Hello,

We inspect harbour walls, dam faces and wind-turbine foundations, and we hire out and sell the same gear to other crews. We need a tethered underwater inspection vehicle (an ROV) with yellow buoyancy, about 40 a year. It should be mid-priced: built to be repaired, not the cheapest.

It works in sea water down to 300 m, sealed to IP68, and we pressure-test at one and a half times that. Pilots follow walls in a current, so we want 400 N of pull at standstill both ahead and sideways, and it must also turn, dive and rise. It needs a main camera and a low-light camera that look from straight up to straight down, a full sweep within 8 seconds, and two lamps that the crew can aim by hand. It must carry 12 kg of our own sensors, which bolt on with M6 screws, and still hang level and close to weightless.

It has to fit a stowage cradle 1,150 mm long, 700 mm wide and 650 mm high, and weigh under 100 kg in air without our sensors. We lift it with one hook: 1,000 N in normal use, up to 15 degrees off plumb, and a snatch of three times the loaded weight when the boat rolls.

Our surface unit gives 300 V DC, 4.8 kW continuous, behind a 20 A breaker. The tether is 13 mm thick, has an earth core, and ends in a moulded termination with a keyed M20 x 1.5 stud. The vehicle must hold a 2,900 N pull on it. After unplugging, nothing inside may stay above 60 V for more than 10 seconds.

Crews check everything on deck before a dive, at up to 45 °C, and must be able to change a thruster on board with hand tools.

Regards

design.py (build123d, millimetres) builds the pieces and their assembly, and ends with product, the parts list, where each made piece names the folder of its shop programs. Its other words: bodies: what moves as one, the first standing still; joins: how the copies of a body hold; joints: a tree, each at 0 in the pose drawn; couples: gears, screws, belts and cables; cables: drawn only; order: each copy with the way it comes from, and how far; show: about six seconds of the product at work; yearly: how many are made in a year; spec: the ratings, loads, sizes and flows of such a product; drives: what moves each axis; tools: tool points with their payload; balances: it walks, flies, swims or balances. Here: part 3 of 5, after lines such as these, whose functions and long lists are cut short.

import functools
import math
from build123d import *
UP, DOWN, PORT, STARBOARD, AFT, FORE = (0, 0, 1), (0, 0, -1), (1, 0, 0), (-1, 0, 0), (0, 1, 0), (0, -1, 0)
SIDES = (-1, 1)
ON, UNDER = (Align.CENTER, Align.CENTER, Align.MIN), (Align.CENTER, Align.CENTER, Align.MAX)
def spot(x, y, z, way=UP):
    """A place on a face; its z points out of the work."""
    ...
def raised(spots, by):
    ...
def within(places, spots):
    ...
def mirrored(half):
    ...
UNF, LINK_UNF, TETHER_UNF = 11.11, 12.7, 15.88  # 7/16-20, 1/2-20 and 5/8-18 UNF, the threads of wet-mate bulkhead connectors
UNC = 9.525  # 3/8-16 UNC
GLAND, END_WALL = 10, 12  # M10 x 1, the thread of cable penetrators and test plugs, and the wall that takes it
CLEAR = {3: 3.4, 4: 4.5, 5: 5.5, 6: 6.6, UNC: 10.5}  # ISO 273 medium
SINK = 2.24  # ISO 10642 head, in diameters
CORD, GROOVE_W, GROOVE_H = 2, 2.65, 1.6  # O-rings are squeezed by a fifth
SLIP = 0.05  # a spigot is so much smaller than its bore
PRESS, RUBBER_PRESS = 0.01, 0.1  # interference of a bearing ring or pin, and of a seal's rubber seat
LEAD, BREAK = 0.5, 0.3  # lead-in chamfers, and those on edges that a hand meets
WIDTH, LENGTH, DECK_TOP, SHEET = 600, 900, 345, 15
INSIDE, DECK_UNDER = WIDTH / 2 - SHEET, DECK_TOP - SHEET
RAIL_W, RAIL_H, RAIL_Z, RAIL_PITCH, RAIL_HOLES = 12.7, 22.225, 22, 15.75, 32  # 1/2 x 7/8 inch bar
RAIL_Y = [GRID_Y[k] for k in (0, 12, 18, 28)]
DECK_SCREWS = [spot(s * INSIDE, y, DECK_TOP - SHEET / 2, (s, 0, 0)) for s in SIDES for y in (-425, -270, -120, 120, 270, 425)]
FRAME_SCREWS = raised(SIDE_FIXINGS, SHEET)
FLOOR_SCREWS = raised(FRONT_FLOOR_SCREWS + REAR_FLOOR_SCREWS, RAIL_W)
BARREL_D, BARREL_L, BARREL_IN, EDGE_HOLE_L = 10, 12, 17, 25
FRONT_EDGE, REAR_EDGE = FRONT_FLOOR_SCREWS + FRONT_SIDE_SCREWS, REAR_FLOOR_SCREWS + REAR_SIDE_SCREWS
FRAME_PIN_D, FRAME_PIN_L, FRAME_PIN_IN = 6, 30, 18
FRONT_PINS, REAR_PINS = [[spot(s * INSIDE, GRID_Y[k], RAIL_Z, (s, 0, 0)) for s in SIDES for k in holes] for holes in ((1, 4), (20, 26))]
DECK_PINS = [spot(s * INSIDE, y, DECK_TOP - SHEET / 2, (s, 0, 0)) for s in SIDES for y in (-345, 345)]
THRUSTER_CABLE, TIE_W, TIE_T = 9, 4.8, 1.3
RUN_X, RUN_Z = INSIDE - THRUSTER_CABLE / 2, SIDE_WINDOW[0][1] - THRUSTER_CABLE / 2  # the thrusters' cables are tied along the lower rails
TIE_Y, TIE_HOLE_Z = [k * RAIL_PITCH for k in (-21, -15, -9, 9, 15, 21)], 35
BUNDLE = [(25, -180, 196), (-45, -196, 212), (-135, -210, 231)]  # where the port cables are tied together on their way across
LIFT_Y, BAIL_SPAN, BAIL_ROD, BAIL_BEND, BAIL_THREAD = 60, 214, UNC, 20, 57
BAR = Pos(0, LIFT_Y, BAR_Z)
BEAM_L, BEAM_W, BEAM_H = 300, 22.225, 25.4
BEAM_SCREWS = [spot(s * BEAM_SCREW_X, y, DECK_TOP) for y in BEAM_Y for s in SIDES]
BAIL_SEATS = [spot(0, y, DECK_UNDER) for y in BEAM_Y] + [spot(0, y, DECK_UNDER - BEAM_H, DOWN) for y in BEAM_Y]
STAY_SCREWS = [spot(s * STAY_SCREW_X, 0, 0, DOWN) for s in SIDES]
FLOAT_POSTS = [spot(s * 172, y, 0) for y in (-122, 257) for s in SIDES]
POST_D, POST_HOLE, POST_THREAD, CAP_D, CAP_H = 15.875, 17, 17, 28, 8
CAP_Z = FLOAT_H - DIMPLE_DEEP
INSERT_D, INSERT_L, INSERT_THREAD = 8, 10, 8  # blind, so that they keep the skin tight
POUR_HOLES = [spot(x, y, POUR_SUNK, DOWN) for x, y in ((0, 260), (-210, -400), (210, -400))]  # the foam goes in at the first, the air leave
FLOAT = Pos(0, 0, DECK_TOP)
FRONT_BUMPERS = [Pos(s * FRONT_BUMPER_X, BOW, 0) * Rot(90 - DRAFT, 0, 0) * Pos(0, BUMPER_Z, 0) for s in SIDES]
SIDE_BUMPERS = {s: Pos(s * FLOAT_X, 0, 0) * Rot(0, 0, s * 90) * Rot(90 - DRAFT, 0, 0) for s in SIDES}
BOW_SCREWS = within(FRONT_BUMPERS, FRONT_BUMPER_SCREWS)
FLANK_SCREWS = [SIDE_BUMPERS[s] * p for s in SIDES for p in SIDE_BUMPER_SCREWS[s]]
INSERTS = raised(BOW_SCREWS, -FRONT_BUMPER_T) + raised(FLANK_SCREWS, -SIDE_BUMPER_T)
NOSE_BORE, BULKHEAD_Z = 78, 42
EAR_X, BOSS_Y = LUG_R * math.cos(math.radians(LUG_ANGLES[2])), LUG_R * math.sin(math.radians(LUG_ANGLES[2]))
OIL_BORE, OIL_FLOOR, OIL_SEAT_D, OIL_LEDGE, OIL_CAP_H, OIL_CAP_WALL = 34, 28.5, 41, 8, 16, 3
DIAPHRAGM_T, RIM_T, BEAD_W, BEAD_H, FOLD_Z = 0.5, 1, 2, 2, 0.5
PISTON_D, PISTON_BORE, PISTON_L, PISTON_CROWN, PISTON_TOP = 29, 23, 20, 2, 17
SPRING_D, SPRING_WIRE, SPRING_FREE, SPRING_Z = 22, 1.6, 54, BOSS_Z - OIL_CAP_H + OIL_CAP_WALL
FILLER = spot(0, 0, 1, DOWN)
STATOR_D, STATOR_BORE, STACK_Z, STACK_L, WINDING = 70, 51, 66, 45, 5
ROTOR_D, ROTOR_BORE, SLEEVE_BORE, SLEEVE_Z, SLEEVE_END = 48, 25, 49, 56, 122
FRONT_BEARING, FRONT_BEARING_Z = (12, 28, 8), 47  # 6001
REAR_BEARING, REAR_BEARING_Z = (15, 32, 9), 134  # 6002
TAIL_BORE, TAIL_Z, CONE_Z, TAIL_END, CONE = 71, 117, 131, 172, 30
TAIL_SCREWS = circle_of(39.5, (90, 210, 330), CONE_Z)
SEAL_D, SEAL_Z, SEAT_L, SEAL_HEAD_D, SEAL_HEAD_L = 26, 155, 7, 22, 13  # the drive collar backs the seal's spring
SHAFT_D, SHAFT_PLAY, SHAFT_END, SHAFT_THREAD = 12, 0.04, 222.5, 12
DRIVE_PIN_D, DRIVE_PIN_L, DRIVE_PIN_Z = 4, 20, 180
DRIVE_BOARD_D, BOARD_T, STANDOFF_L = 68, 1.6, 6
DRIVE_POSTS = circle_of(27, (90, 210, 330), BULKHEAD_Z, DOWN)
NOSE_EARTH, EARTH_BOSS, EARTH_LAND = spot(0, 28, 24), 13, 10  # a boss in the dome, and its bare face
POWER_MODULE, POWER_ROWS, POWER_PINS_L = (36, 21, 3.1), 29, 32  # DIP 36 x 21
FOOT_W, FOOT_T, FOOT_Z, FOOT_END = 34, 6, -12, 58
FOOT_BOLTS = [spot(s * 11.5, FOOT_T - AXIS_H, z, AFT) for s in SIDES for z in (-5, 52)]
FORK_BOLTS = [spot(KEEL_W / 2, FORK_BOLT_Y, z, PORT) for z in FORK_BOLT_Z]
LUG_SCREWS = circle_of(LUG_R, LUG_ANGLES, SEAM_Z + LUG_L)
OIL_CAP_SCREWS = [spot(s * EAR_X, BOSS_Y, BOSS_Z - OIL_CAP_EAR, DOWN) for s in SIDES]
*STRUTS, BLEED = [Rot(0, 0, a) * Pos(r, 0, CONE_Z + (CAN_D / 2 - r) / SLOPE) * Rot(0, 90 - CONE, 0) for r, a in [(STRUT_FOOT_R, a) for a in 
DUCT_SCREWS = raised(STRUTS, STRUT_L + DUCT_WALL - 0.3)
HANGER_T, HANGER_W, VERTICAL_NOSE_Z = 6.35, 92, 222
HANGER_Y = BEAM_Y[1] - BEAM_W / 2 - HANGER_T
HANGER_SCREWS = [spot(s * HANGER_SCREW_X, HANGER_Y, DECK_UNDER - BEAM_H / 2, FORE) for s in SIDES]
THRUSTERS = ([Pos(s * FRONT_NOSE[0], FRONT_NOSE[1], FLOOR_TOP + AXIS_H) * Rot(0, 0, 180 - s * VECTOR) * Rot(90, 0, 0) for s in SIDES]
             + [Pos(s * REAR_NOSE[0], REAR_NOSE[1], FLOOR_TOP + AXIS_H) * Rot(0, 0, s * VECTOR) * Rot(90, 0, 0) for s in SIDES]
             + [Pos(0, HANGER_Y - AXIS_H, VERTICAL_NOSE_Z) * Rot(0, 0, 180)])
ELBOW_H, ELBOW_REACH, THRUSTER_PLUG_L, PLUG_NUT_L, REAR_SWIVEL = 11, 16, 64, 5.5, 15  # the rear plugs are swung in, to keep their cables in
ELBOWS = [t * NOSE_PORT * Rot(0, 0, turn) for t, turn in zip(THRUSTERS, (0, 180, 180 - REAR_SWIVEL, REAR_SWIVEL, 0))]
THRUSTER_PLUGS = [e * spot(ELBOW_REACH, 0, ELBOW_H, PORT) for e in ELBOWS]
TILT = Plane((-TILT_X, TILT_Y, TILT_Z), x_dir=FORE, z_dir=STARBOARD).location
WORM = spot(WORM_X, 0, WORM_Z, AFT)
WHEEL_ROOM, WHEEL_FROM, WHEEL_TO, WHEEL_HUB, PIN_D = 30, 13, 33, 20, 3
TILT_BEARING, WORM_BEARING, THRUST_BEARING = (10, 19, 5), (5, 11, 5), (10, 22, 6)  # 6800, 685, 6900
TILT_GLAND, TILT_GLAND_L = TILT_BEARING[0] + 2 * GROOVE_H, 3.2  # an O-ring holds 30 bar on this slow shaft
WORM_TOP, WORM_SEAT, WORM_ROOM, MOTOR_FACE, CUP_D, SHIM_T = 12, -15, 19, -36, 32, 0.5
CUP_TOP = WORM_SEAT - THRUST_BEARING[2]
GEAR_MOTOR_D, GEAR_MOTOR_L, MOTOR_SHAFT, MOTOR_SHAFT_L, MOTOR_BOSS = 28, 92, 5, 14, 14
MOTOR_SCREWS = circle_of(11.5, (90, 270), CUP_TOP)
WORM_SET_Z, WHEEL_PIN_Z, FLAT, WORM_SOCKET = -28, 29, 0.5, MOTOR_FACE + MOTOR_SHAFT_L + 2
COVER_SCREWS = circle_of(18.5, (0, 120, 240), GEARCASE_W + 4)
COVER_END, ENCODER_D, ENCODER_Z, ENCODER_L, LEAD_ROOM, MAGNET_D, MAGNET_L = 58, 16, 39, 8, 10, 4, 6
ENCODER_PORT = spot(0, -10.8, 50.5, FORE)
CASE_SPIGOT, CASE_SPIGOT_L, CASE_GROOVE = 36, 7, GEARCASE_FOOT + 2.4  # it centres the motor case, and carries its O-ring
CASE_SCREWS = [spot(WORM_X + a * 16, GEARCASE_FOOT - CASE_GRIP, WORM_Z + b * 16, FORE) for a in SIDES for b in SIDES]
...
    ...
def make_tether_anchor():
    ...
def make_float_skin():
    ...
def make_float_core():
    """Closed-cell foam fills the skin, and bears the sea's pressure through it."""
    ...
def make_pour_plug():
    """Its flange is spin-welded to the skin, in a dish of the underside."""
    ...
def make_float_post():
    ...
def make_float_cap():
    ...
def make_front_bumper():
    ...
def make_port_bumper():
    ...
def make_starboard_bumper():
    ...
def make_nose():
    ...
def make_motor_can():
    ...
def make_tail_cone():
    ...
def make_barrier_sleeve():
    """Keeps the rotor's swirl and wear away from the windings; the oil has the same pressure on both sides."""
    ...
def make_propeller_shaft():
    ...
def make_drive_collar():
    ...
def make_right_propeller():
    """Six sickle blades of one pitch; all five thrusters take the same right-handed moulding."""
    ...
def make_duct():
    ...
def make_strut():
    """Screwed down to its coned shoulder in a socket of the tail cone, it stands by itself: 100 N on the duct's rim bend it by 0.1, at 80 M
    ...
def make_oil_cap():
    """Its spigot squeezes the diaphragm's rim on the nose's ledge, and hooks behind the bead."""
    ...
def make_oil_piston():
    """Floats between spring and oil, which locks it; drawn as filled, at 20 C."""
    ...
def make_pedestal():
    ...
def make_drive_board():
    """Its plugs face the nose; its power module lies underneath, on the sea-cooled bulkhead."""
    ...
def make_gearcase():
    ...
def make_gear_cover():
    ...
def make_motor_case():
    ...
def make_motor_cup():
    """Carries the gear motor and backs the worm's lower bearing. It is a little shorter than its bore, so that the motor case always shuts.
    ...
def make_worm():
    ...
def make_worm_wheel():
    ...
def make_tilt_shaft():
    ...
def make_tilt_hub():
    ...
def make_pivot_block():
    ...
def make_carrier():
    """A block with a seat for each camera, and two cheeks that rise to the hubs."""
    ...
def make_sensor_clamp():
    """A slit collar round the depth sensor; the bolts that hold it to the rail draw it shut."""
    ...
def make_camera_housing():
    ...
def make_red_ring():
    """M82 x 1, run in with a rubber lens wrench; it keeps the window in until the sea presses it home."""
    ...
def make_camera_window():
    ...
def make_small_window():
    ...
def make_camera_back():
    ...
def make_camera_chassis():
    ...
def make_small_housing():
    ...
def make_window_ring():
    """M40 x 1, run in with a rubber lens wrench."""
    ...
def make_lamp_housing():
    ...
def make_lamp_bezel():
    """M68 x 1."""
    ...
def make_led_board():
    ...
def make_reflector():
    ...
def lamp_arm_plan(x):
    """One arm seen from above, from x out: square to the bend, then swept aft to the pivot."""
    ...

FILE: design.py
def make_lamp_bracket():
    with BuildPart() as bracket:
        extrude(bent(BRACKET_PATH, STRIP_T, STRIP_BEND, Plane.XY), ARM_REACH, both=True)
        extrude(outline(lamp_arm_plan(-1), Plane.XZ), 2 * ARM_Y, both=True, mode=Mode.INTERSECT)
        drilled([spot(0, 0, 0, STARBOARD)] + [spot(ARM_REACH, s * (ARM_Y + STRIP_T), -ARM_SWEEP, (0, s, 0)) for s in SIDES], 6.3, STRIP_T)
    return bracket.part


# ---- Housings
def make_pod():
    with BuildPart() as pod:
        with BuildSketch():
            RectangleRounded(POD_W, POD_L, 2)
        extrude(amount=POD_H)
        with BuildSketch():
            RectangleRounded(*POD_ROOM, ROOM_CORNER)
        extrude(amount=POD_H - POD_ROOF, mode=Mode.SUBTRACT)
        extrude(seal_track(*POD_ROOM, GROOVE_W), GROOVE_H, mode=Mode.SUBTRACT)
        connector_ports(POD_PORTS, POD_KINDS, POD_WALL)
        drilled([POD_TEST_PORT], GLAND, POD_WALL)
        tapped(raised(POD_LID_SCREWS, -FLANGE_T), 4, 11)
        tapped(raised(FASCIA_SCREWS, -FASCIA_T), 4, 9)
        tapped(POD_MOUNTS, 6, 17)
        tapped([POD_EARTH], 4, EARTH_THREAD)
        tapped([POD_ANODE], 6, ANODE_STUD + 1.5)
        tapped(within([CONTROL], on_plane(CONTROL_HOLES)) + within([MODEM], on_plane(MODEM_HOLES)), 3, 6.5)
    return pod.part


def make_pod_lid():
    with BuildPart() as lid:
        with BuildSketch():
            SlotOverall(TUB_L, TUB_W, rotation=90)
        extrude(amount=-FLANGE_T - TUB_H)
        fillet(lid.faces().sort_by(Axis.Z)[0].edges(), TUB_EDGE)
        with BuildSketch():
            RectangleRounded(POD_W, POD_L, 2)
        extrude(amount=-FLANGE_T)
        chamfer([edge for face in lid.faces().filter_by(Axis.Z).sort_by(Axis.Z)[-2:] for edge in face.outer_wire().edges()], BREAK)
        with BuildSketch():
            SlotOverall(TUB_L - 2 * TUB_WALL, TUB_W - 2 * TUB_WALL, rotation=90)
        extrude(amount=TUB_WALL - FLANGE_T - TUB_H, mode=Mode.SUBTRACT)
        with Locations(POD_LID_EARTH):
            Cylinder(EARTH_BOSS / 2, TUB_WALL, align=UNDER)
        tapped([POD_LID_EARTH], 4, EARTH_THREAD)
        drilled(POD_LID_SCREWS, CLEAR[4], FLANGE_T)
        tapped(within([CONVERTER], on_plane(CONVERTER_HOLES)), 3, 6)
    return lid.part


def make_pod_fascia():
    """Lies flat: y is the height above the pod's sealing face."""
    with BuildPart() as fascia:
        with BuildSketch():
            with Locations((0, (POD_H - FLANGE_T) / 2)):
                RectangleRounded(POD_W, POD_H + FLANGE_T, 3)
        extrude(amount=FASCIA_T)
        with BuildSketch(Plane.XY.offset(FASCIA_T)):
            for x, z, wide, high in FASCIA_PANELS:
                with Locations((x, z)):
                    RectangleRounded(wide, high, 3.5)
        extrude(amount=-4, mode=Mode.SUBTRACT)
        drilled(on_plane([(p.position.X, p.position.Z) for p in FASCIA_SCREWS], FASCIA_T), CLEAR[4], FASCIA_T)
    return fascia.part


def make_junction_box():
    with BuildPart() as box:
        with BuildSketch():
            RectangleRounded(BOX_L, BOX_H, 4)
        extrude(amount=BOX_D)
        with BuildSketch(Plane.XY.offset(BOX_FLOOR)):
            RectangleRounded(*BOX_ROOM, ROOM_CORNER)
        extrude(amount=BOX_D, mode=Mode.SUBTRACT)
        extrude(seal_track(*BOX_ROOM, GROOVE_W, Plane.XY.offset(BOX_D)), -GROOVE_H, mode=Mode.SUBTRACT)
        connector_ports(BOX_PORTS, BOX_KINDS, BOX_WALL)
        drilled([BOX_TEST_PORT], GLAND, BOX_WALL)
        tapped(raised(BOX_LID_SCREWS, -BOX_LID_T), 4, 11)
        tapped(BOX_MOUNTS, 6, 12)
        tapped(raised(within([EARTH_BAR], EARTH_BAR_SCREWS), -EARTH_BAR_SIZE[2]), 4, EARTH_THREAD)
        tapped(within([FUSES], on_plane(FUSE_HOLES) + [DIODE, BLEEDER]), 3, 6.5)
        tapped([BOX_ANODE], 6, ANODE_STUD + 1.5)
    return box.part


def make_box_lid():
    with BuildPart() as lid:
        with BuildSketch(Plane.XY.offset(BOX_D)):
            RectangleRounded(BOX_L, BOX_H, 4)
        extrude(amount=BOX_LID_T)
        drilled(BOX_LID_SCREWS, CLEAR[4], BOX_LID_T)
        tapped([BOX_LID_EARTH], 4, EARTH_THREAD)
        drilled(LID_CLIPS, 4, BOX_LID_T)  # outside the O-ring
    return lid.part


def square_board(size, holes):
    with BuildPart() as board:
        with BuildSketch():
            RectangleRounded(*size, BOARD_MARGIN)
        extrude(amount=BOARD_T)
        drilled(on_plane(holes, BOARD_T), 3.2, BOARD_T)
    return board.part


def make_control_board():
    return square_board(CONTROL_BOARD, CONTROL_HOLES)


def make_fuse_board():
    with BuildPart() as board:
        add(square_board(FUSE_BOARD, FUSE_HOLES))
        drilled(raised([DIODE, BLEEDER], BOARD_T), DRIVER_HOLE, BOARD_T)
        drilled([DIODE * spot(TOP3[2], s * TOP3[3] / 2, BOARD_T) for s in SIDES], DIODE_HOLE, BOARD_T)
    return board.part


def bowl_section():
    r, bore = BOWL_D / 2, BOWL_BORE / 2
    return section((0, 0), (BOWL_FOOT / 2, 0), (r, 13, 30), (r, BOWL_H), (bore + LEAD, BOWL_H), (bore, BOWL_H - 1), (bore, BOWL_H - 9), (bore - 3, BOWL_H - 10),
                   (bore - 3, BOWL_FLOOR + 4), (bore - 7, BOWL_FLOOR), (0, BOWL_FLOOR))

def make_compass_bowl():
    with BuildPart() as bowl:
        revolve(bowl_section(), Axis.Z)
        with BuildSketch(Plane(COMPASS_SEAT)):
            RectangleRounded(COMPASS_SIZE[0] + 0.1, COMPASS_SIZE[1] + 0.1, 3)
        extrude(amount=COMPASS_SIZE[2], mode=Mode.SUBTRACT)
        drilled(raised([BOWL_PORT], 6), 18, 6)
        drilled([BOWL_PORT], GLAND, 10)
        tapped(raised(BOWL_SCREWS, -BOWL_LID_T), 3, 7)
        tapped(raised(GUARD_SCREWS, -STRIP_T), 4, 6)
    return bowl.part


def bowl_lid_section():
    spigot, foot, top = (BOWL_BORE - SLIP) / 2, BOWL_H - 8, BOWL_H + BOWL_LID_T
    return section((0, foot), (spigot - LEAD, foot), (spigot, foot + LEAD), *ring_groove(BOWL_BORE, foot + 2), (spigot, BOWL_H), (BOWL_D / 2 + 1, BOWL_H), (BOWL_D / 2 + 1, top), (0, top))


def make_compass_lid():
    with BuildPart() as lid:
        revolve(bowl_lid_section(), Axis.Z)
        countersunk(BOWL_SCREWS, 3, BOWL_LID_T)
    return lid.part


def make_compass_guard():
    with BuildPart() as guard:
        extrude(bent(GUARD_PATH, STRIP_T, STRIP_BEND, Plane.XZ), STRIP_W / 2, both=True)
        drilled(GUARD_SCREWS + GUARD_MOUNTS, CLEAR[4], STRIP_T)
    return guard.part


# ---- Standard parts, A4 stainless
KEY = {3: 2.5, 4: 3, 5: 4, 6: 5}
ACROSS = {3: 5.5, 4: 7, 5: 8, 6: 10, UNC: 14.29, 20: 30}


def hexagon(across, start, height, mode=Mode.ADD):
    with BuildSketch(Plane.XY.offset(start)) as sketch:
        RegularPolygon(across / 2, 6, major_radius=False)
    extrude(sketch.sketch, height, mode=mode)


@functools.cache
def screw(standard, d, length):
    shank = [(0, -length), (0.4 * d, -length), (d / 2, 0.1 * d - length)]
    with BuildPart() as part:
        if standard == "ISO4762":
            r = {3: 2.75, 4: 3.5, 5: 4.25, 6: 5}[d]
            revolve(section(*shank, (d / 2, 0), (r, 0), (r, 0.9 * d), (0.9 * r, d), (0, d)), Axis.Z)
            hexagon(KEY[d], 0.45 * d, d, Mode.SUBTRACT)
        elif standard == "ISO7380":
            r = {3: 2.85, 4: 3.8, 5: 4.75, 6: 5.25}[d]
            revolve(section(*shank, (d / 2, 0), (r, 0), (r, 0.08 * d), (0.9 * r, 0.22 * d), (0.42 * r, 0.55 * d), (0, 0.55 * d)), Axis.Z)
            hexagon(0.62 * d, 0.15 * d, d, Mode.SUBTRACT)
        elif standard == "ISO10642":
            revolve(section(*shank, (d / 2, (1 - SINK) * d / 2), (SINK * d / 2, 0), (0, 0)), Axis.Z)
            hexagon(0.62 * d, -0.44 * d, d, Mode.SUBTRACT)
        elif standard == "ISO4017":
            revolve(section(*shank, (d / 2, 0), (0, 0)), Axis.Z)
            hexagon(ACROSS[d], 0, 2 * d / 3)
        else:
            revolve(section(*shank, (d / 2, 0), (0, 0)), Axis.Z)
            hexagon(d / 2, -0.39 * d, d, Mode.SUBTRACT)
    return part.part


@functools.cache
def nut(d, height, collar=0):
    with BuildPart() as part:
        hexagon(ACROSS[d], 0, height)
        Cylinder(0.45 * ACROSS[d], height + collar, align=ON)
        Hole(d / 2)
    return part.part


@functools.cache
def ring(bore, d, height, edge=0):
    with BuildPart() as part:
        Cylinder(d / 2, height, align=ON)
        Hole(bore / 2)
        if edge:
            chamfer(part.edges().filter_by(GeomType.CIRCLE), edge)
    return part.part


def make_insert():
    with BuildPart() as part:
        Cylinder(INSERT_D / 2, INSERT_L, align=UNDER)
        drilled([Pos()], 5, INSERT_THREAD)
    return part.part


@functools.cache
def dowel(d, length):
    with BuildPart() as part:
        Cylinder(d / 2, length, align=ON)
        chamfer(part.edges().filter_by(GeomType.CIRCLE), d / 10)
    return part.part


@functools.cache
def spring_pin(d, length):
    """ISO 8752, as it sits in its hole."""
    with BuildPart() as part:
        add(dowel(d, length))
        Hole(0.3 * d)
        Box(0.12 * d, d, length, align=(Align.CENTER, Align.MAX, Align.MIN), mode=Mode.SUBTRACT)
    return part.part


def make_barrel_nut():
    with BuildPart() as part:
        Cylinder(BARREL_D / 2, BARREL_L)
        chamfer(part.edges().filter_by(GeomType.CIRCLE), LEAD)
        drilled([spot(BARREL_D / 2, 0, 0, PORT)], 6, BARREL_D)
        with Locations((0, 0, BARREL_L / 2)):
            Box(BARREL_D, 1.5, 1.5, align=UNDER, mode=Mode.SUBTRACT)
    return part.part


def make_disc_spring():
    """As it sits, pressed."""
    with BuildPart() as part:
        revolve(section((DISC_D / 2, 0), (DISC_D / 2, DISC_T), (DISC_BORE / 2, DISC_H), (DISC_BORE / 2, DISC_H - DISC_T)), Axis.Z)
    return part.part


def cable_tie(d, reach=0):
    """Drawn round a bundle along z, and on round a rail that ends at x = reach."""
    r = d / 2
    with BuildPart() as tie:
        with BuildSketch():
            with Locations((-r - 3, 0)):
                RectangleRounded(5, 8, 1)  # head
            for out, mode in ((TIE_T, Mode.ADD), (0, Mode.SUBTRACT)):
                Circle(r + out, mode=mode)
                if reach:
                    Rectangle(reach + out, d + 2 * out, align=(Align.MIN, Align.CENTER), mode=mode)
        extrude(amount=TIE_W / 2, both=True)
    return tie.part


def clip_eye(d):
    """Where a cable lies in its P-clip: so far beside the screw, and above the face."""
    return d / 2 + CLIP_T + CLIP_TAB, d / 2 + CLIP_T


def cable_clip(d):
    """A P-clip, screwed shut round a cable along y."""
    with BuildPart() as clip:
        with BuildSketch(Plane.XZ):
            with Locations((-CLIP_TAB, 0)):
                Rectangle(CLIP_TAB + clip_eye(d)[0], 2 * CLIP_T, align=Align.MIN)
            with Locations(clip_eye(d)):
                Circle(d / 2 + CLIP_T)
                Circle(d / 2, mode=Mode.SUBTRACT)
        extrude(amount=CLIP_W / 2, both=True)
        Hole(CLEAR[4] / 2)
    return clip.part


def inner_ring(bore, d, width):
    return ring(bore, bore + 0.32 * (d - bore), width, 0.2)


def outer_ring(bore, d, width):
    return ring(bore + 0.32 * (d - bore) + 0.6, d, width, 0.2)


@functools.cache
def o_ring(bore, cord=CORD):
    with BuildPart() as part:
        Torus((bore + cord) / 2, cord / 2)
    return part.part


def spigot_ring(bore):
    return o_ring(bore - 2 * GROOVE_H)


def lid_ring(length, width):
    """An O-ring as it lies unsqueezed in the groove round a room."""
    with BuildPart() as part:
        extrude(seal_track(length, width, CORD), CORD)
        chamfer(part.edges().filter_by(Plane.XY), 0.6)
    return part.part


HEXAGON_STANDOFF_MALE_M = 3  # both threads, major diameter
HEXAGON_STANDOFF_MALE_PITCH = 0.5  # thread pitch
HEXAGON_STANDOFF_MALE_L = 6  # length of the hexagon, the height that it gives
HEXAGON_STANDOFF_MALE_STUD = 6  # stud length
HEXAGON_STANDOFF_MALE_AF = 5.5  # width across flats
HEXAGON_STANDOFF_MALE_DEPTH = 4.5  # female thread depth


def make_hexagon_standoff_male_standoff():
    up, down = (Align.CENTER, Align.CENTER, Align.MIN), (Align.CENTER, Align.CENTER, Align.MAX)
    with BuildPart() as standoff:
        Cylinder(0.59 * HEXAGON_STANDOFF_MALE_AF, HEXAGON_STANDOFF_MALE_L, align=up)
        chamfer(standoff.edges().filter_by(GeomType.CIRCLE), 0.08 * HEXAGON_STANDOFF_MALE_AF)  # turned ends, which cut the hexagon's corners
        with BuildSketch():
            RegularPolygon(HEXAGON_STANDOFF_MALE_AF / 2, 6, major_radius=False, rotation=30)
        extrude(amount=HEXAGON_STANDOFF_MALE_L, mode=Mode.INTERSECT)
        with Locations((0, 0, HEXAGON_STANDOFF_MALE_L)):
            Cylinder(HEXAGON_STANDOFF_MALE_M / 2, HEXAGON_STANDOFF_MALE_DEPTH, align=down, mode=Mode.SUBTRACT)  # female thread, at its major diameter
        Cylinder(HEXAGON_STANDOFF_MALE_M / 2 - 0.65 * HEXAGON_STANDOFF_MALE_PITCH, 1.5 * HEXAGON_STANDOFF_MALE_PITCH, align=down)  # undercut
        with Locations((0, 0, -1.5 * HEXAGON_STANDOFF_MALE_PITCH)):
            Cylinder(HEXAGON_STANDOFF_MALE_M / 2, HEXAGON_STANDOFF_MALE_STUD - 1.5 * HEXAGON_STANDOFF_MALE_PITCH, align=down)  # stud
        chamfer(standoff.edges().group_by(Axis.Z)[0], 0.6 * HEXAGON_STANDOFF_MALE_PITCH)
    return standoff.part


FLANGED_BUSH_BORE = 10  # shaft diameter
FLANGED_BUSH_OD = 12  # housing bore
FLANGED_BUSH_L = 10  # length in all, flange included
FLANGED_BUSH_FLANGE = 18  # flange diameter
FLANGED_BUSH_T = 1  # flange thickness
FLANGED_BUSH_CH = 0.8  # length of the lead-in outside


def make_flanged_bush_bush():
    with BuildPart() as bush:
        with Locations((0, 0, FLANGED_BUSH_T - FLANGED_BUSH_L)):
            Cylinder(FLANGED_BUSH_OD / 2, FLANGED_BUSH_L, align=(Align.CENTER, Align.CENTER, Align.MIN))
        chamfer(bush.edges().filter_by(GeomType.CIRCLE).sort_by(Axis.Z)[0], FLANGED_BUSH_CH, FLANGED_BUSH_CH * math.tan(math.radians(30)), reference=bush.faces().filter_by(GeomType.CYLINDER)[0])
        Cylinder(FLANGED_BUSH_FLANGE / 2, FLANGED_BUSH_T, align=(Align.CENTER, Align.CENTER, Align.MIN))
        Cylinder(FLANGED_BUSH_BORE / 2, 3 * FLANGED_BUSH_L, mode=Mode.SUBTRACT)
        rims = bush.edges().filter_by(GeomType.CIRCLE)
        chamfer(rims.group_by(Axis.Z)[-1].sort_by(SortBy.RADIUS)[0], 0.3 * FLANGED_BUSH_T)
        fillet(rims.group_by(Axis.Z)[-1].sort_by(SortBy.RADIUS)[-1], 0.2 * FLANGED_BUSH_T)
    return bush.part


# ---- Bought units
def make_stator():
    with BuildPart() as stack:
        add(ring(STATOR_BORE, STATOR_D, STACK_L, 0.3))
        with PolarLocations(STATOR_BORE / 2, 12):
            Box(3, 1.5, STACK_L, align=ON, mode=Mode.SUBTRACT)  # slot mouths
    return stack.part


def make_windings():
    inner, outer = STATOR_BORE / 2 + 1.5, STATOR_D / 2 - 2
    with BuildPart() as windings:
        for z, way in ((0, -1), (STACK_L, 1)):
            revolve(section((inner, z), (outer, z), (outer, z + way * WINDING, 1.5), (inner, z + way * WINDING, 1.5)), Axis.Z)
    return windings.part


def make_rotor():
    with BuildPart() as rotor:
        add(ring(ROTOR_BORE, ROTOR_D, STACK_L + 4, 0.3))
        with PolarLocations(ROTOR_D / 2, 10):
            Box(6, 0.6, STACK_L + 4, align=ON, mode=Mode.SUBTRACT)  # between the magnets
    return rotor.part


def make_seal_head():
    r, bore = SEAL_HEAD_D / 2, (SHAFT_D - SHAFT_PLAY - RUBBER_PRESS) / 2
    with BuildPart() as head:
        revolve(section((SHAFT_D / 2 + 1, 0), (r - 2, 0), (r - 2, 2), (r, 2), (r, SEAL_HEAD_L), (bore, SEAL_HEAD_L), (bore, 4), (SHAFT_D / 2 + 1, 4)), Axis.Z)
    return head.part


def make_diaphragm():
    """It lies over the piston and rolls in a fold between its skirt and the cap's bore."""
    r, bore, t, rim, fold = PISTON_D / 2, OIL_BORE / 2, DIAPHRAGM_T, OIL_SEAT_D / 2 - 0.3, (OIL_BORE - PISTON_D) / 4 - 0.05
    with BuildPart() as diaphragm:
        revolve(section((0, PISTON_TOP), (r, PISTON_TOP, 1.5), (r, FOLD_Z - t, fold), (bore, FOLD_Z - t, fold), (bore, OIL_LEDGE - RIM_T), (rim - 0.8 * BEAD_W, OIL_LEDGE - RIM_T),
                        (rim - 0.8 * BEAD_W, OIL_LEDGE - BEAD_H), (rim, OIL_LEDGE - BEAD_H), (rim, OIL_LEDGE), (bore - t, OIL_LEDGE), (bore - t, FOLD_Z, fold - t),
                        (r + t, FOLD_Z, fold - t), (r + t, PISTON_TOP + t, 1.5 + t), (0, PISTON_TOP + t)), Axis.Z)
    return diaphragm.part


def make_power_module():
    face = PAD_T - STANDOFF_L
    with BuildPart() as module:
        Box(POWER_PINS_L, POWER_ROWS + 0.5, 3, align=UNDER)
        Box(POWER_PINS_L, POWER_ROWS - 0.5, 2.5, align=UNDER, mode=Mode.SUBTRACT)
        with Locations((0, 0, face)):
            Box(*POWER_MODULE, align=ON)
    return module.part


def power_package(body, end, reach, pitch):
    """It lies on its insulated back, with two leads bent up to the board."""
    with BuildPart() as package:
        with Locations((body[0] / 2 - end, 0)):
            Box(*body, align=ON)
        Hole(CLEAR[3] / 2)
        for s in SIDES:
            extrude(bent([(end, 2), (reach, 2), (reach, STANDOFF_L)], 0.6, 1, Plane.XZ.offset(s * pitch / 2)), body[1] / 15, both=True)
    return package.part


def make_earth_bar():
    """Each core has a way and a clamping screw of its own."""
    with BuildPart() as bar:
        Box(*EARTH_BAR_SIZE, align=ON)
        with Locations(*[(0, way.position.Y, EARTH_BAR_SIZE[2]) for way in EARTH_WAYS]):
            Cylinder(2.75, 3, align=ON)
            with Locations((0, 0, 3)):
                Box(6, 0.8, 2, mode=Mode.SUBTRACT)
        drilled(EARTH_WAYS, 3.5, EARTH_BAR_SIZE[0] - 2)
        drilled(EARTH_BAR_SCREWS, CLEAR[4], EARTH_BAR_SIZE[2])
        drilled([TETHER_EARTH], 4, EARTH_BAR_SIZE[2])
    return bar.part


def make_power_pad():
    with BuildPart() as pad:
        Box(*POWER_MODULE[:2], PAD_FREE, align=ON)
    return pad.part


def make_lamp_window():
    with BuildPart() as pane:
        Cylinder(LAMP_WINDOW_D / 2 - SLIP, LAMP_WINDOW_T, align=ON)
        chamfer(pane.edges().filter_by(GeomType.CIRCLE), 0.4)
    return pane.part


def make_gear_motor():
    with BuildPart() as motor:
        r = GEAR_MOTOR_D / 2
        revolve(section((0, -GEAR_MOTOR_L), (r - 0.2, -GEAR_MOTOR_L, 1), (r - 0.2, -38), (r, -38), (r, 0), (MOTOR_BOSS / 2 - SLIP, 0), (MOTOR_BOSS / 2 - SLIP, 2), (0, 2)), Axis.Z)
        drilled([spot(0, 0, 2)], MOTOR_SHAFT + 0.1, 10)
        drilled([spot(p.position.X, p.position.Y, 0) for p in MOTOR_SCREWS], 3, 6)
    return motor.part


def make_gear_motor_shaft():
    with BuildPart() as shaft:
        with Locations((0, 0, MOTOR_SHAFT_L)):
            Cylinder(MOTOR_SHAFT / 2 - 0.01, MOTOR_SHAFT_L + 8, align=UNDER)
        with Locations((MOTOR_SHAFT - FLAT, 0, 4)):
            Box(MOTOR_SHAFT, MOTOR_SHAFT, MOTOR_SHAFT_L, align=ON, mode=Mode.SUBTRACT)
    return shaft.part


def make_angle_sensor():
    with BuildPart() as sensor:
        Cylinder(ENCODER_D / 2 - SLIP, ENCODER_L, align=ON)
    return sensor.part


def module_box(size, holes=()):
    with BuildPart() as box:
        Box(*size, align=ON)
        fillet(box.edges().filter_by(Axis.Z), 3)
        if holes:
            drilled(on_plane(holes, size[2]), CLEAR[3], size[2])
    return box.part


def make_camera_block():
    with BuildPart() as block:
        with Locations((0, 0, BLOCK_Z)):
            Box(BLOCK_W, BLOCK_W, BLOCK_END - BLOCK_Z, align=ON)
        revolve(section((0, BLOCK_END), (14, BLOCK_END), (14, WINDOW_Z - 1), (10, WINDOW_Z - 1), (8, WINDOW_Z - 4), (0, WINDOW_Z - 2)), Axis.Z)
        drilled(raised(BLOCK_SCREWS, -CHASSIS_T), 3, 7)
    return block.part


def make_camera_strap():
    """The band of a worm-drive clamp, as it lies drawn tight round both cameras and the carrier between them."""
    def tangent(centre, d, corner, way):
        angle = math.atan2(corner - centre, STRAP_X) + way * math.acos(d / 2 / math.hypot(STRAP_X, corner - centre))
        return d / 2 * math.cos(angle), centre + d / 2 * math.sin(angle)

    port = [tangent(-SMALL_DROP, SMALL_D, CARRIER_FOOT, -1), (STRAP_X, CARRIER_FOOT), (STRAP_X, CARRIER_TOP), tangent(0, CAMERA_D, CARRIER_TOP, 1)]
    starboard = [(-x, y) for x, y in port]
    with BuildSketch() as held:
        with BuildLine():
            Polyline(*port)
            ThreePointArc(port[-1], (0, CAMERA_D / 2), starboard[-1])
            Polyline(*starboard[::-1])
            ThreePointArc(starboard[0], (0, -SMALL_DROP - SMALL_D / 2), port[0])
        make_face()
    with BuildPart() as strap:
        with BuildSketch():
            add(held.sketch)
            offset(amount=STRAP_T)
        extrude(amount=STRAP_W / 2, both=True)
        extrude(held.sketch, STRAP_W, both=True, mode=Mode.SUBTRACT)
    return strap.part


def make_strap_housing():
    with BuildPart() as housing:
        extrude(outline(mirrored([(CLAMP_W / 2, CAMERA_D / 4), (CLAMP_W / 2, CLAMP_TOP, 6)]), Plane.ZY), CLAMP_L / 2, both=True)
        Cylinder(CAMERA_D / 2 + STRAP_T / 3, CLAMP_W, mode=Mode.SUBTRACT)
        Cylinder(CAMERA_D / 2 + STRAP_T, STRAP_W, mode=Mode.SUBTRACT)
        drilled([STRAP_SCREW], CLAMP_SCREW, CLAMP_L)
    return housing.part


def make_strap_screw():
    with BuildPart() as worm:
        Cylinder(CLAMP_SCREW / 2, CLAMP_L - 2, align=UNDER)
        hexagon(CLAMP_HEAD, 0, CLAMP_HEAD_L)
        with Locations((0, 0, CLAMP_HEAD_L)):
            Box(2 * CLAMP_HEAD, 1.2, 3, mode=Mode.SUBTRACT)
    return worm.part


def make_camera_module():
    r, length = (MODULE_D - 2 * SLIP) / 2, MODULE_L
    with BuildPart() as module:
        revolve(section((0, 0), (r, 0), (r, length), (10, length), (9, length - 3), (6, length - 3), (5, length - 6), (0, length - 4)), Axis.Z)
    return module.part


def make_rear_camera():
    with BuildPart() as camera:
        add(module_box(REAR_CAMERA_SIZE))
        with BuildSketch(Plane.XY.offset(REAR_CAMERA_SIZE[2] - 8)):
            Rectangle(*REAR_CAMERA_SIZE[:2])
            RectangleRounded(*[size - 2 * SEAM for size in REAR_CAMERA_SIZE[:2]], 3 - SEAM, mode=Mode.SUBTRACT)
        extrude(amount=SEAM, mode=Mode.SUBTRACT)  # the seam of its lid
        drilled(REAR_CAMERA_SCREWS, 6, 12)
        drilled([spot(0, 0, REAR_CAMERA_SIZE[2])], UNF, SOCKET_SHANK + 1)
        drilled([spot(REAR_CAMERA_SIZE[0] / 2, 0, REAR_CAMERA_SIZE[2] / 2, PORT)], 28, 2)
    return camera.part


def make_depth_sensor():
    r = SENSOR_D / 2
    with BuildPart() as sensor:
        revolve(section((0, 4), (3, 4), (3, 0), (r, 0, 2), (r, 78), (r - 2, 78), (r - 2, 88), (r, 88), (r, SENSOR_STEEL), (0, SENSOR_STEEL)), Axis.Z)
    return sensor.part


def make_sensor_head():
    r = SENSOR_D / 2
    with BuildPart() as head:
        revolve(section((0, SENSOR_STEEL), (r + 2, SENSOR_STEEL), (r + 2, SENSOR_STEEL + 12), (r, SENSOR_STEEL + 12), (r, SENSOR_STEEL + 24), (r - 2, SENSOR_L, 6), (0, SENSOR_L)), Axis.Z)
        with Locations(*[(0, 0, z) for z in SENSOR_SEAMS]):
            Torus(r, SEAM, mode=Mode.SUBTRACT)
    return head.part


@functools.cache
def socket(kind):
    """A wet-mate bulkhead connector."""
    d, barrel, _ = CONNECTORS[kind]
    with BuildPart() as part:
        revolve(section((0, -SOCKET_SHANK), (d / 2, -SOCKET_SHANK), (d / 2, 0), (barrel / 2, 0), (barrel / 2, 26), (0, 26)), Axis.Z)
        hexagon(barrel + 1, 0, 5)
    return part.part


@functools.cache
def plug(kind):
    r = CONNECTORS[kind][1] / 2
    with BuildPart() as part:
        revolve(section((r, 17), (r + 3.5, 17), (r + 3.5, 24), (r + 2.5, 25), (r + 3.5, 26), (r + 3.5, 34), (r + 1, 37), (r - 1, PLUG_END), (0, PLUG_END), (0, 26), (r, 26)), Axis.Z)
    return part.part


def locking_sleeve(kind):
    return ring(CONNECTORS[kind][1], CONNECTORS[kind][1] + 10, 11.5)


def make_elbow():
    """A bulkhead connector with a swivelling right-angle head; its hexagon is on top, where a socket goes on clear of the nose's fork."""
    with BuildPart() as elbow:
        revolve(section((0, -SOCKET_SHANK), (UNF / 2, -SOCKET_SHANK), (UNF / 2, 0), (8.5, 0), (8.5, ELBOW_H + 6.5), (0, ELBOW_H + 6.5)), Axis.Z)
        hexagon(12, ELBOW_H + 6.5, 4)
        with Locations(spot(0, 0, ELBOW_H, PORT)):
            Cylinder(UNF / 2, ELBOW_REACH + 10, align=ON)
    return elbow.part


def make_thruster_plug():
    with BuildPart() as part:
        revolve(section((UNF / 2, 0), (10.5, 0, 1.5), (10.5, 36), (6, THRUSTER_PLUG_L), (0, THRUSTER_PLUG_L), (0, 10), (UNF / 2, 10)), Axis.Z)
    return part.part


def make_gland():
    """A potted cable penetrator, M10 x 1."""
    with BuildPart() as gland:
        revolve(section((0, -GLAND_SHANK), (GLAND / 2, -GLAND_SHANK), (GLAND / 2, 0), (6.5, 0), (6.5, 12), (4, GLAND_END), (0, GLAND_END)), Axis.Z)
        hexagon(14, 0, 8)
        Hole(WHIP / 2)
    return gland.part


def make_small_gland():
    with BuildPart() as gland:
        Cylinder(3, 7, align=UNDER)
        hexagon(8, 0, 14)
        Hole(1.5)
    return gland.part


def make_test_plug():
    with BuildPart() as plug:
        Cylinder(GLAND / 2, GLAND_SHANK, align=UNDER)
        hexagon(14, 0, 5)
    return plug.part


def make_termination():
    with BuildPart() as end:
        revolve(section((0, -TETHER_STUD), (TETHER_THREAD / 2, -TETHER_STUD), (TETHER_THREAD / 2, 0), (18, 0), (18, 30), (9, TERMINATION_L), (0, TERMINATION_L)), Axis.Z)
        Box(ANCHOR_SLOT - 0.5, 16, ANCHOR_T - 1, align=(Align.CENTER, Align.MIN, Align.MAX))  # its key takes the tether's twist
    return end.part


def trim_weight(thick):
    with BuildPart() as weight:
        Box(WEIGHT_L, WEIGHT_W, thick, align=ON)
        chamfer(weight.edges(), 1.5)
        drilled(raised(STUDS, thick), CLEAR[6], thick)
    return weight.part


def make_ballast():
    with BuildPart() as slab:
        Box(*BALLAST_SIZE, align=UNDER)
        chamfer(slab.edges(), 1.5)
        countersunk(BALLAST_BOLTS, 6, BALLAST_SIZE[2])
        drilled(within([Pos(0, STERN_STACK_Y - BALLAST_Y)], STUDS), 20, BALLAST_SIZE[2])  # for a socket on the heads of the studs
    return slab.part


def make_anode():
    with BuildPart() as anode:
        revolve(section((0, -ANODE_STUD), (3, -ANODE_STUD), (3, 0), (ANODE_D / 2, 0), (ANODE_D / 2, ANODE_H, 4), (0, ANODE_H)), Axis.Z)
    return anode.part


# ---- Places of the standard parts
def along(z, places=THRUSTERS):
    return raised(places, z)


def turned_over(spots, through):
    """The far side of what a bolt passes through."""
    return [s * Pos(0, 0, -through) * Rot(180, 0, 0) for s in spots]


RING_AT, WASHER_T = GROOVE_W / 2, 1.6
SIDE_MOUNTS = along(SHEET, within([BOX], BOX_MOUNTS) + within([REAR_CAMERA], REAR_CAMERA_SCREWS))
DRIVE_BOARDS = within(THRUSTERS, [spot(0, 0, BULKHEAD_Z - STANDOFF_L, DOWN)])
STANDOFFS = within(THRUSTERS, DRIVE_POSTS) + within([POD * CONTROL], on_plane(CONTROL_HOLES)) + within([BOX * FUSES], on_plane(FUSE_HOLES))
FOOT_SEATS = turned_over(within(THRUSTERS[:4], FOOT_BOLTS), FOOT_T + SHEET) + turned_over(within(THRUSTERS[4:], FOOT_BOLTS), FOOT_T + HANGER_T)
DECK_MOUNTS = BEAM_SCREWS + [FLOAT * p * spot(0, 0, -SHEET, DOWN) for p in FLOAT_POSTS] + raised(within([POD], POD_MOUNTS), SHEET) + within([ANCHOR], ANCHOR_BOLTS)
LOCK_NUTS = (turned_over(LAMP_BOLTS, SHEET + 2 * NYLON_T + STRIP_T) + turned_over(SENSOR_BOLTS, 2 * JAW_H + RAIL_W)
             + turned_over(within([ANCHOR], ANCHOR_BOLTS), SHEET + ANCHOR_T))
FRICTION_WASHERS = turned_over(LAMP_BOLTS, SHEET) + turned_over(LAMP_BOLTS, SHEET + NYLON_T + STRIP_T) + within(LAMPS, LAMP_PIVOTS)
TILT_BEARINGS = [TILT * Pos(0, 0, z) for z in (WHEEL_FROM - TILT_BEARING[2], WHEEL_TO)]
HUBS = within([HEAD], TILT_HUBS)
PORTS = {kind: [place for place, k in zip(SOCKETS, KINDS) if k == kind] for kind in CONNECTORS}
FRAME_PINS = FRONT_PINS + REAR_PINS + DECK_PINS
DISCS = within(along(WASHER_T + DISC_H, LAMP_BOLTS), [Rot(180, 0, 0), Pos()])
RAIL_TIES = [Pos(s * RUN_X, y, RUN_Z) * Rot(0, 0, 90 - s * 90) * Rot(90, 0, 0) for s in SIDES for y in TIE_Y]

if __name__ == "__main__":
    side_frame = make_side_frame()
    cross_rail = make_cross_rail()
    lift_beam = make_lift_beam()
    bail_stay = make_bail_stay()
    pour_plug = make_pour_plug()
    float_post = make_float_post()
    float_cap = make_float_cap()
    front_bumper = make_front_bumper()
    nose = make_nose()
    motor_can = make_motor_can()
    tail_cone = make_tail_cone()
    barrier_sleeve = make_barrier_sleeve()
    propeller_shaft = make_propeller_shaft()
    drive_collar = make_drive_collar()
    right_propeller = make_right_propeller()
    duct = make_duct()
    strut = make_strut()
    oil_cap = make_oil_cap()
    diaphragm = make_diaphragm()
    pedestal = make_pedestal()
    drive_board = make_drive_board()
    tilt_hub = make_tilt_hub()
    camera_strap = make_camera_strap()
    strap_housing = make_strap_housing()
    strap_screw = make_strap_screw()
    lamp_housing = make_lamp_housing()
    lamp_bezel = make_lamp_bezel()
    lamp_window = make_lamp_window()
    led_board = make_led_board()
    reflector = make_reflector()
    lamp_bracket = make_lamp_bracket()
    stator = make_stator()
    windings = make_windings()
    rotor = make_rotor()
    seal_head = make_seal_head()
    oil_piston = make_oil_piston()
    power_module = make_power_module()
    power_pad = make_power_pad()
    barrel_nut = make_barrel_nut()
    disc_spring = make_disc_spring()
    rail_tie = cable_tie(THRUSTER_CABLE, WIDTH / 2 - RUN_X)
    bundle_tie = cable_tie(2 * THRUSTER_CABLE)
    small_clip = cable_clip(WHIP)
    large_clip = cable_clip(THRUSTER_CABLE)
    elbow = make_elbow()
    thruster_plug = make_thruster_plug()
    gland = make_gland()
    test_plug = make_test_plug()
    thin_weight = trim_weight(THIN_WEIGHT)
    thick_weight = trim_weight(THICK_WEIGHT)
    ballast = make_ballast()
    anode = make_anode()
    standoff = make_hexagon_standoff_male_standoff()
    insert = make_insert()
    assembly = Compound(children=[
        *[place * side_frame for place in [spot(x, 0, 0, PORT) for x in (-WIDTH / 2, INSIDE)]],  # Side frame
        Pos() * make_deck(),  # Deck-1
        Pos() * make_front_floor(),  # Front floor-1
        Pos() * make_rear_floor(),  # Rear floor-1
        *[place * cross_rail for place in [Pos(0, y, RAIL_Z) for y in RAIL_Y]],  # Cross rail
        *[place * lift_beam for place in BEAMS],  # Lift beam
        spot(0, HANGER_Y + HANGER_T, 0, FORE) * make_hanger(),  # Hanger-1
        Pos(0, LIFT_Y, 0) * make_bail(),  # Bail-1
        *[place * bail_stay for place in BAIL_SEATS[:2]],  # Bail stay
        BAR * make_bail_bar(),  # Bail bar-1
        ANCHOR * make_tether_anchor(),  # Tether anchor-1
        FLOAT * make_float_skin(),  # Float skin-1
        FLOAT * make_float_core(),  # Float core-1
        *[place * pour_plug for place in within([FLOAT], POUR_HOLES)],  # Pour plug
        *[place * float_post for place in within([FLOAT], FLOAT_POSTS)],  # Float post
        *[place * float_cap for place in along(CAP_Z, within([FLOAT], FLOAT_POSTS))],  # Float cap

        *[place * front_bumper for place in within([FLOAT], FRONT_BUMPERS)],  # Front bumper
        FLOAT * SIDE_BUMPERS[1] * make_port_bumper(),  # Port bumper-1
        FLOAT * SIDE_BUMPERS[-1] * make_starboard_bumper(),  # Starboard bumper-1
        *[place * nose for place in THRUSTERS],  # Nose
        *[place * motor_can for place in THRUSTERS],  # Motor can
        *[place * tail_cone for place in THRUSTERS],  # Tail cone
        *[place * barrier_sleeve for place in THRUSTERS],  # Barrier sleeve
        *[place * propeller_shaft for place in THRUSTERS],  # Propeller shaft
        *[place * drive_collar for place in THRUSTERS],  # Drive collar
        *[place * right_propeller for place in THRUSTERS],  # Right propeller
        *[place * duct for place in THRUSTERS],  # Duct
        *[place * strut for place in within(THRUSTERS, STRUTS)],  # Strut
        *[place * oil_cap for place in THRUSTERS],  # Oil cap
        *[place * oil_piston for place in within(THRUSTERS, [Pos(0, BOSS_Y)])],  # Oil piston
        *[place * diaphragm for place in within(THRUSTERS, [Pos(0, BOSS_Y)])],  # Diaphragm
        *[place * ring(SPRING_D - 2 * SPRING_WIRE, SPRING_D, PISTON_TOP - PISTON_CROWN - SPRING_Z) for place in within(THRUSTERS, [Pos(0, BOSS_Y, SPRING_Z)])],  # Oil spring
        *[place * pedestal for place in THRUSTERS],  # Pedestal
        *[place * drive_board for place in DRIVE_BOARDS],  # Drive board
        TILT * make_gearcase(),  # Gearcase-1
        TILT * make_gear_cover(),  # Gear cover-1
        TILT * make_motor_case(),  # Motor case-1
        TILT * WORM * make_motor_cup(),  # Motor cup-1
        TILT * WORM * make_worm(),  # Worm-1
        TILT * make_worm_wheel(),  # Worm wheel-1
        TILT * make_tilt_shaft(),  # Tilt shaft-1
        *[place * tilt_hub for place in HUBS],  # Tilt hub
        PIVOT * make_pivot_block(),  # Pivot block-1
        HEAD * make_carrier(),  # Carrier-1
        *[place * camera_strap for place in STRAPS],  # Camera strap
        *[place * strap_housing for place in CLAMPS],  # Strap housing
        HEAD * make_camera_housing(),  # Camera housing-1
        HEAD * make_red_ring(),  # Red ring-1
        HEAD * Pos(0, 0, WINDOW_Z) * make_camera_window(),  # Camera window-1
        HEAD * make_camera_back(),  # Camera back-1
        HEAD * make_camera_chassis(),  # Camera chassis-1
        SMALL * make_small_housing(),  # Small housing-1
        SMALL * Pos(0, 0, SMALL_WINDOW_Z) * make_small_window(),  # Small window-1
        SMALL * make_window_ring(),  # Window ring-1
        *[place * lamp_housing for place in LAMPS],  # Lamp housing
        *[place * lamp_bezel for place in LAMPS],  # Lamp bezel
        *[place * lamp_window for place in along(LAMP_WINDOW_Z, LAMPS)],  # Lamp window
        *[place * led_board for place in along(LED_Z, LAMPS)],  # LED board
        *[place * reflector for place in along(LED_Z + BOARD_T, LAMPS)],  # Reflector
        *[place * lamp_bracket for place in LAMP_BRACKETS],  # Lamp bracket
        POD * make_pod(),  # Pod-1
        POD * make_pod_lid(),  # Pod lid-1
        POD * spot(0, -POD_L / 2, 0, FORE) * make_pod_fascia(),  # Pod fascia-1
        POD * CONTROL * Pos(0, 0, STANDOFF_L) * make_control_board(),  # Control board-1
        BOX * make_junction_box(),  # Junction box-1
        BOX * make_box_lid(),  # Box lid-1
        BOX * FUSES * Pos(0, 0, STANDOFF_L) * make_fuse_board(),  # Fuse board-1
        COMPASS * make_compass_bowl(),  # Compass bowl-1
        COMPASS * make_compass_lid(),  # Compass lid-1
        COMPASS * make_compass_guard(),  # Compass guard-1
        SENSOR_CLAMP * make_sensor_clamp(),  # Sensor clamp-1
        *[place * stator for place in along(STACK_Z)],  # Stator
        *[place * windings for place in along(STACK_Z)],  # Windings
        *[place * rotor for place in along(STACK_Z - 2)],  # Rotor
        *[place * ring(SHAFT_D + 1, SEAL_D + RUBBER_PRESS, SEAT_L, 0.3) for place in along(SEAL_Z)],  # Seal seat
        *[place * seal_head for place in along(SEAL_Z + SEAT_L)],  # Seal head
        *[place * power_module for place in DRIVE_BOARDS],  # Power module
        *[place * power_pad for place in along(-STANDOFF_L, DRIVE_BOARDS)],  # Power pad
        TILT * WORM * Pos(0, 0, MOTOR_FACE) * make_gear_motor(),  # Gear motor-1
        TILT * WORM * Pos(0, 0, MOTOR_FACE) * make_gear_motor_shaft(),  # Gear motor shaft-1
        TILT * Pos(0, 0, ENCODER_Z) * make_angle_sensor(),  # Angle sensor-1
        TILT * Pos(0, 0, ENCODER_Z - 1 - MAGNET_L) * dowel(MAGNET_D - SLIP, MAGNET_L),  # Sensor magnet-1
        TILT * Pos(0, 0, TILT_GLAND_L - RING_AT) * o_ring(TILT_BEARING[0]),  # Shaft seal-1
        TILT * Pos(0, 0, -SHIM_T) * ring(10.2, 18, SHIM_T),  # Seal washer-1
        PIVOT * spot(0, 0, 0, DOWN) * make_flanged_bush_bush(),  # Bush-1
        HEAD * make_camera_block(),  # Camera block-1
        SMALL * Pos(0, 0, MODULE_Z) * make_camera_module(),  # Camera module-1
        REAR_CAMERA * make_rear_camera(),  # Rear camera-1
        SENSOR * make_depth_sensor(),  # Depth sensor-1
        SENSOR * make_sensor_head(),  # Sensor head-1
        COMPASS * COMPASS_SEAT * module_box(COMPASS_SIZE),  # Compass-1
        POD * CONVERTER * module_box(CONVERTER_SIZE, CONVERTER_HOLES),  # Converter-1
        POD * MODEM * module_box(MODEM_SIZE, MODEM_HOLES),  # Modem-1
        POD * PROBE * module_box(PROBE_SIZE),  # Leak probe-1
        BOX * FUSES * DIODE * power_package(*TOP3),  # Inlet diode-1
        BOX * FUSES * BLEEDER * power_package(*TO220),  # Bleeder-1
        BOX * EARTH_BAR * make_earth_bar(),  # Earth bar-1
        *[place * socket("Tether") for place in PORTS["Tether"]],  # Tether socket
        *[place * socket("Link") for place in PORTS["Link"]],  # Link socket
        *[place * socket("Drive") for place in PORTS["Drive"]],  # Drive socket
        *[place * socket("Signal") for place in PORTS["Signal"]],  # Signal socket
        *[place * plug("Tether") for place in PORTS["Tether"]],  # Tether plug
        *[place * plug("Link") for place in PORTS["Link"]],  # Link plug
        *[place * plug("Drive") for place in PORTS["Drive"]],  # Drive plug
        *[place * plug("Signal") for place in PORTS["Signal"]],  # Signal plug
        *[place * locking_sleeve("Tether") for place in along(5.5, PORTS["Tether"])],  # Tether sleeve
        *[place * locking_sleeve("Link") for place in along(5.5, PORTS["Link"])],  # Link sleeve
        *[place * locking_sleeve("Drive") for place in along(5.5, PORTS["Drive"])],  # Drive sleeve
        *[place * locking_sleeve("Signal") for place in along(5.5, PORTS["Signal"])],  # Signal sleeve
        *[place * elbow for place in ELBOWS],  # Elbow
        *[place * thruster_plug for place in THRUSTER_PLUGS],  # Thruster plug
        *[place * ring(UNF, 20, PLUG_NUT_L, 0.3) for place in along(-PLUG_NUT_L, THRUSTER_PLUGS)],  # Coupling ring
        *[place * rail_tie for place in RAIL_TIES],  # Rail tie
        *[spot(*place, PORT) * bundle_tie for place in BUNDLE],  # Bundle tie
        *[place * small_clip for place in DECK_CLIPS],  # Small cable clip
        *[place * large_clip for place in BOX_CLIPS],  # Large cable clip
        *[place * gland for place in GLANDS],  # Gland
        TILT * ENCODER_PORT * make_small_gland(),  # Small gland-1
        *[place * test_plug for place in TEST_PLUGS],  # Test plug
        TERMINATION * make_termination(),  # Termination-1
        *[place * thin_weight for place in [s * Pos(0, 0, k * THIN_WEIGHT) for s in THIN_STACKS for k in range(2)]],  # Thin weight
        *[place * thick_weight for place in [s * Pos(0, 0, k * THICK_WEIGHT) for s in THICK_STACKS for k in range(3)]],  # Thick weight
        *[place * ballast for place in BALLAST],  # Ballast
        *[place * anode for place in ANODES],  # Anode
        POD * Pos(0, 0, GROOVE_H - CORD) * lid_ring(*POD_ROOM),  # Pod seal-1
        BOX * Pos(0, 0, BOX_D - GROOVE_H) * lid_ring(*BOX_ROOM),  # Box seal-1
        *[place * ring(22, LED_BOARD_D, PAD_FREE) for place in along(LED_Z - PAD_T, LAMPS)],  # Thermal pad
        *[place * ring(4.3, 9, LUG_T) for place in EARTHS],  # Earth lug
        *[place * screw("ISO7380", 4, 6) for place in along(LUG_T, EARTHS)],  # Earth screw
        *[place * standoff for place in STANDOFFS],  # Standoff
        *[place * ring(5.3, 15, 2) for place in along(SHAFT_END)],  # Propeller washer
        *[place * ring(6.4, 22, WASHER_T) for place in STACK_TOPS],  # Stud washer
        *[place * outer_ring(*FRONT_BEARING) for place in along(FRONT_BEARING_Z)],  # Front bearing outer
        *[place * inner_ring(*FRONT_BEARING) for place in along(FRONT_BEARING_Z)],  # Front bearing inner
        *[place * outer_ring(*REAR_BEARING) for place in along(REAR_BEARING_Z)],  # Rear bearing outer
        *[place * inner_ring(*REAR_BEARING) for place in along(REAR_BEARING_Z)],  # Rear bearing inner
        *[place * outer_ring(*TILT_BEARING) for place in TILT_BEARINGS],  # Tilt bearing outer
        *[place * inner_ring(*TILT_BEARING) for place in TILT_BEARINGS],  # Tilt bearing inner
        TILT * WORM * Pos(0, 0, CUP_TOP) * outer_ring(*THRUST_BEARING),  # Thrust bearing outer-1
        TILT * WORM * Pos(0, 0, CUP_TOP) * inner_ring(*THRUST_BEARING),  # Thrust bearing inner-1
        TILT * WORM * Pos(0, 0, WORM_TOP) * outer_ring(*WORM_BEARING),  # Worm bearing outer-1
        TILT * WORM * Pos(0, 0, WORM_TOP) * inner_ring(*WORM_BEARING),  # Worm bearing inner-1
        TILT * WORM * Pos(0, 0, WORM_TOP + WORM_BEARING[2]) * ring(8, 10.5, SHIM_T),  # Worm shim-1
        *[place * spigot_ring(NOSE_BORE) for place in along(BULKHEAD_Z + 4 + RING_AT)],  # Nose seal
        *[place * spigot_ring(TAIL_BORE) for place in along(TAIL_Z + 3 + RING_AT)],  # Tail seal
        TILT * Pos(0, 0, WHEEL_TO + 2.5 + RING_AT) * spigot_ring(WHEEL_ROOM),  # Cover seal-1
        TILT * WORM * Pos(0, 0, CASE_GROOVE + RING_AT) * spigot_ring(CASE_SPIGOT),  # Case seal-1
        HEAD * Pos(0, 0, WINDOW_Z + WINDOW_T / 2) * spigot_ring(WINDOW_D),  # Window seal-1
        HEAD * Pos(0, 0, CAMERA_BACK + 3.5 + RING_AT) * spigot_ring(CAMERA_BORE),  # Back seal-1
        SMALL * Pos(0, 0, SMALL_WINDOW_Z + SMALL_WINDOW_T / 2) * spigot_ring(SMALL_WINDOW_D),  # Small seal-1
        *[place * o_ring(LAMP_WINDOW_D) for place in along(LAMP_WINDOW_Z + LAMP_WINDOW_T / 2, LAMPS)],  # Lamp seal
        COMPASS * Pos(0, 0, BOWL_H - 6 + RING_AT) * spigot_ring(BOWL_BORE),  # Bowl seal-1
        *[place * spring_pin(DRIVE_PIN_D, DRIVE_PIN_L) for place in within(THRUSTERS, [spot(-DRIVE_PIN_L / 2, 0, DRIVE_PIN_Z, PORT)])],  # Drive pin
        HUBS[1] * Pos(0, 0, -4) * dowel(FLANGED_BUSH_BORE + PRESS, 24),  # Pivot pin-1
        HUBS[0] * STOP_PIN * dowel(STOP_D + PRESS, STOP_L),  # Stop pin-1
        HUBS[0] * spot(1 - TILT_HUB_D / 2, 0, TILT_HUB_T / 2, PORT) * spring_pin(PIN_D, TILT_HUB_D - 2),  # Hub pin-1
        TILT * spot(1 - WHEEL_HUB / 2, 0, WHEEL_PIN_Z, PORT) * spring_pin(PIN_D, WHEEL_HUB - 2),  # Wheel pin-1
        HEAD * HORIZON_SEAT * Pos(0, 0, 0.1 - HORIZON_SUNK) * dowel(HORIZON_D, HORIZON_L),  # Horizon pin-1
        *[place * spring_pin(FRAME_PIN_D, FRAME_PIN_L) for place in along(-FRAME_PIN_IN, FRAME_PINS)],  # Frame pin
        *[place * barrel_nut for place in along(-SHEET / 2, barrel_tops(FRONT_EDGE + REAR_EDGE + DECK_SCREWS))],  # Barrel nut
        *[place * disc_spring for place in DISCS],  # Disc spring
        *[place * insert for place in within([FLOAT], INSERTS)],  # Insert
        *[place * screw("ISO7380", 6, 40) for place in along(WASHER_T, FRAME_SCREWS)],  # Frame screw
        *[place * ring(6.4, 12, WASHER_T) for place in FRAME_SCREWS],  # Frame washer
        *[place * screw("ISO7380", 6, 35) for place in FLOOR_SCREWS],  # Floor screw
        *[place * screw("ISO10642", 6, 30) for place in DECK_MOUNTS],  # Deck screw
        *[place * screw("ISO10642", 6, 20) for place in along(CAP_Z + CAP_H, within([FLOAT], FLOAT_POSTS))],  # Float screw
        *[place * screw("ISO10642", 5, 12) for place in within([FLOAT], BOW_SCREWS)],  # Bow screw
        *[place * screw("ISO10642", 5, 14) for place in within([FLOAT], FLANK_SCREWS)],  # Flank screw
        *[place * screw("ISO4762", 6, 20) for place in HANGER_SCREWS],  # Hanger screw
        *[place * screw("ISO4762", 6, 40) for place in along(BEAM_H, within(BAIL_SEATS[:2], STAY_SCREWS))],  # Stay screw
        *[place * screw("ISO4762", 5, 30) for place in within(THRUSTERS[:4], FOOT_BOLTS)],  # Foot bolt
        *[place * screw("ISO4762", 5, 20) for place in within(THRUSTERS[4:], FOOT_BOLTS)],  # Hanger bolt
        *[place * screw("ISO4762", 5, 30) for place in within(THRUSTERS, FORK_BOLTS)],  # Fork bolt
        *[place * screw("ISO4762", 4, 16) for place in within(THRUSTERS, LUG_SCREWS)],  # Lug screw
        *[place * screw("ISO4762", 4, 16) for place in within(THRUSTERS, OIL_CAP_SCREWS)],  # Oil cap screw
        *[place * screw("ISO4762", 3, 10) for place in within(THRUSTERS, TAIL_SCREWS)],  # Tail screw
        *[place * screw("ISO10642", 4, 16) for place in within(THRUSTERS, DUCT_SCREWS)],  # Duct screw
        *[place * screw("ISO10642", 4, 8) for place in within(THRUSTERS, [BLEED])],  # Bleed screw
        *[place * screw("ISO4017", 6, 8) for place in within(THRUSTERS, raised([FILLER], NYLON_T))],  # Filler screw
        *[place * screw("ISO7380", 5, 12) for place in along(SHAFT_END + 2)],  # Propeller screw
        *[place * screw("ISO7380", 3, 5) for place in along(STANDOFF_L + BOARD_T, STANDOFFS)],  # Board screw
        *[place * screw("ISO4762", 3, 10) for place in within([TILT], COVER_SCREWS)],  # Cover screw
        *[place * screw("ISO4762", 3, 30) for place in within([TILT], CASE_SCREWS)],  # Case screw
        *[place * screw("ISO10642", 5, 25) for place in along(SHEET, within([TILT], CASE_MOUNTS))],  # Case mount
        *[place * screw("ISO7380", 4, 6) for place in within([TILT], CASE_BLANKS)],  # Bonding screw
        *[place * screw("ISO10642", 3, 20) for place in within([TILT * WORM], MOTOR_SCREWS)],  # Motor screw
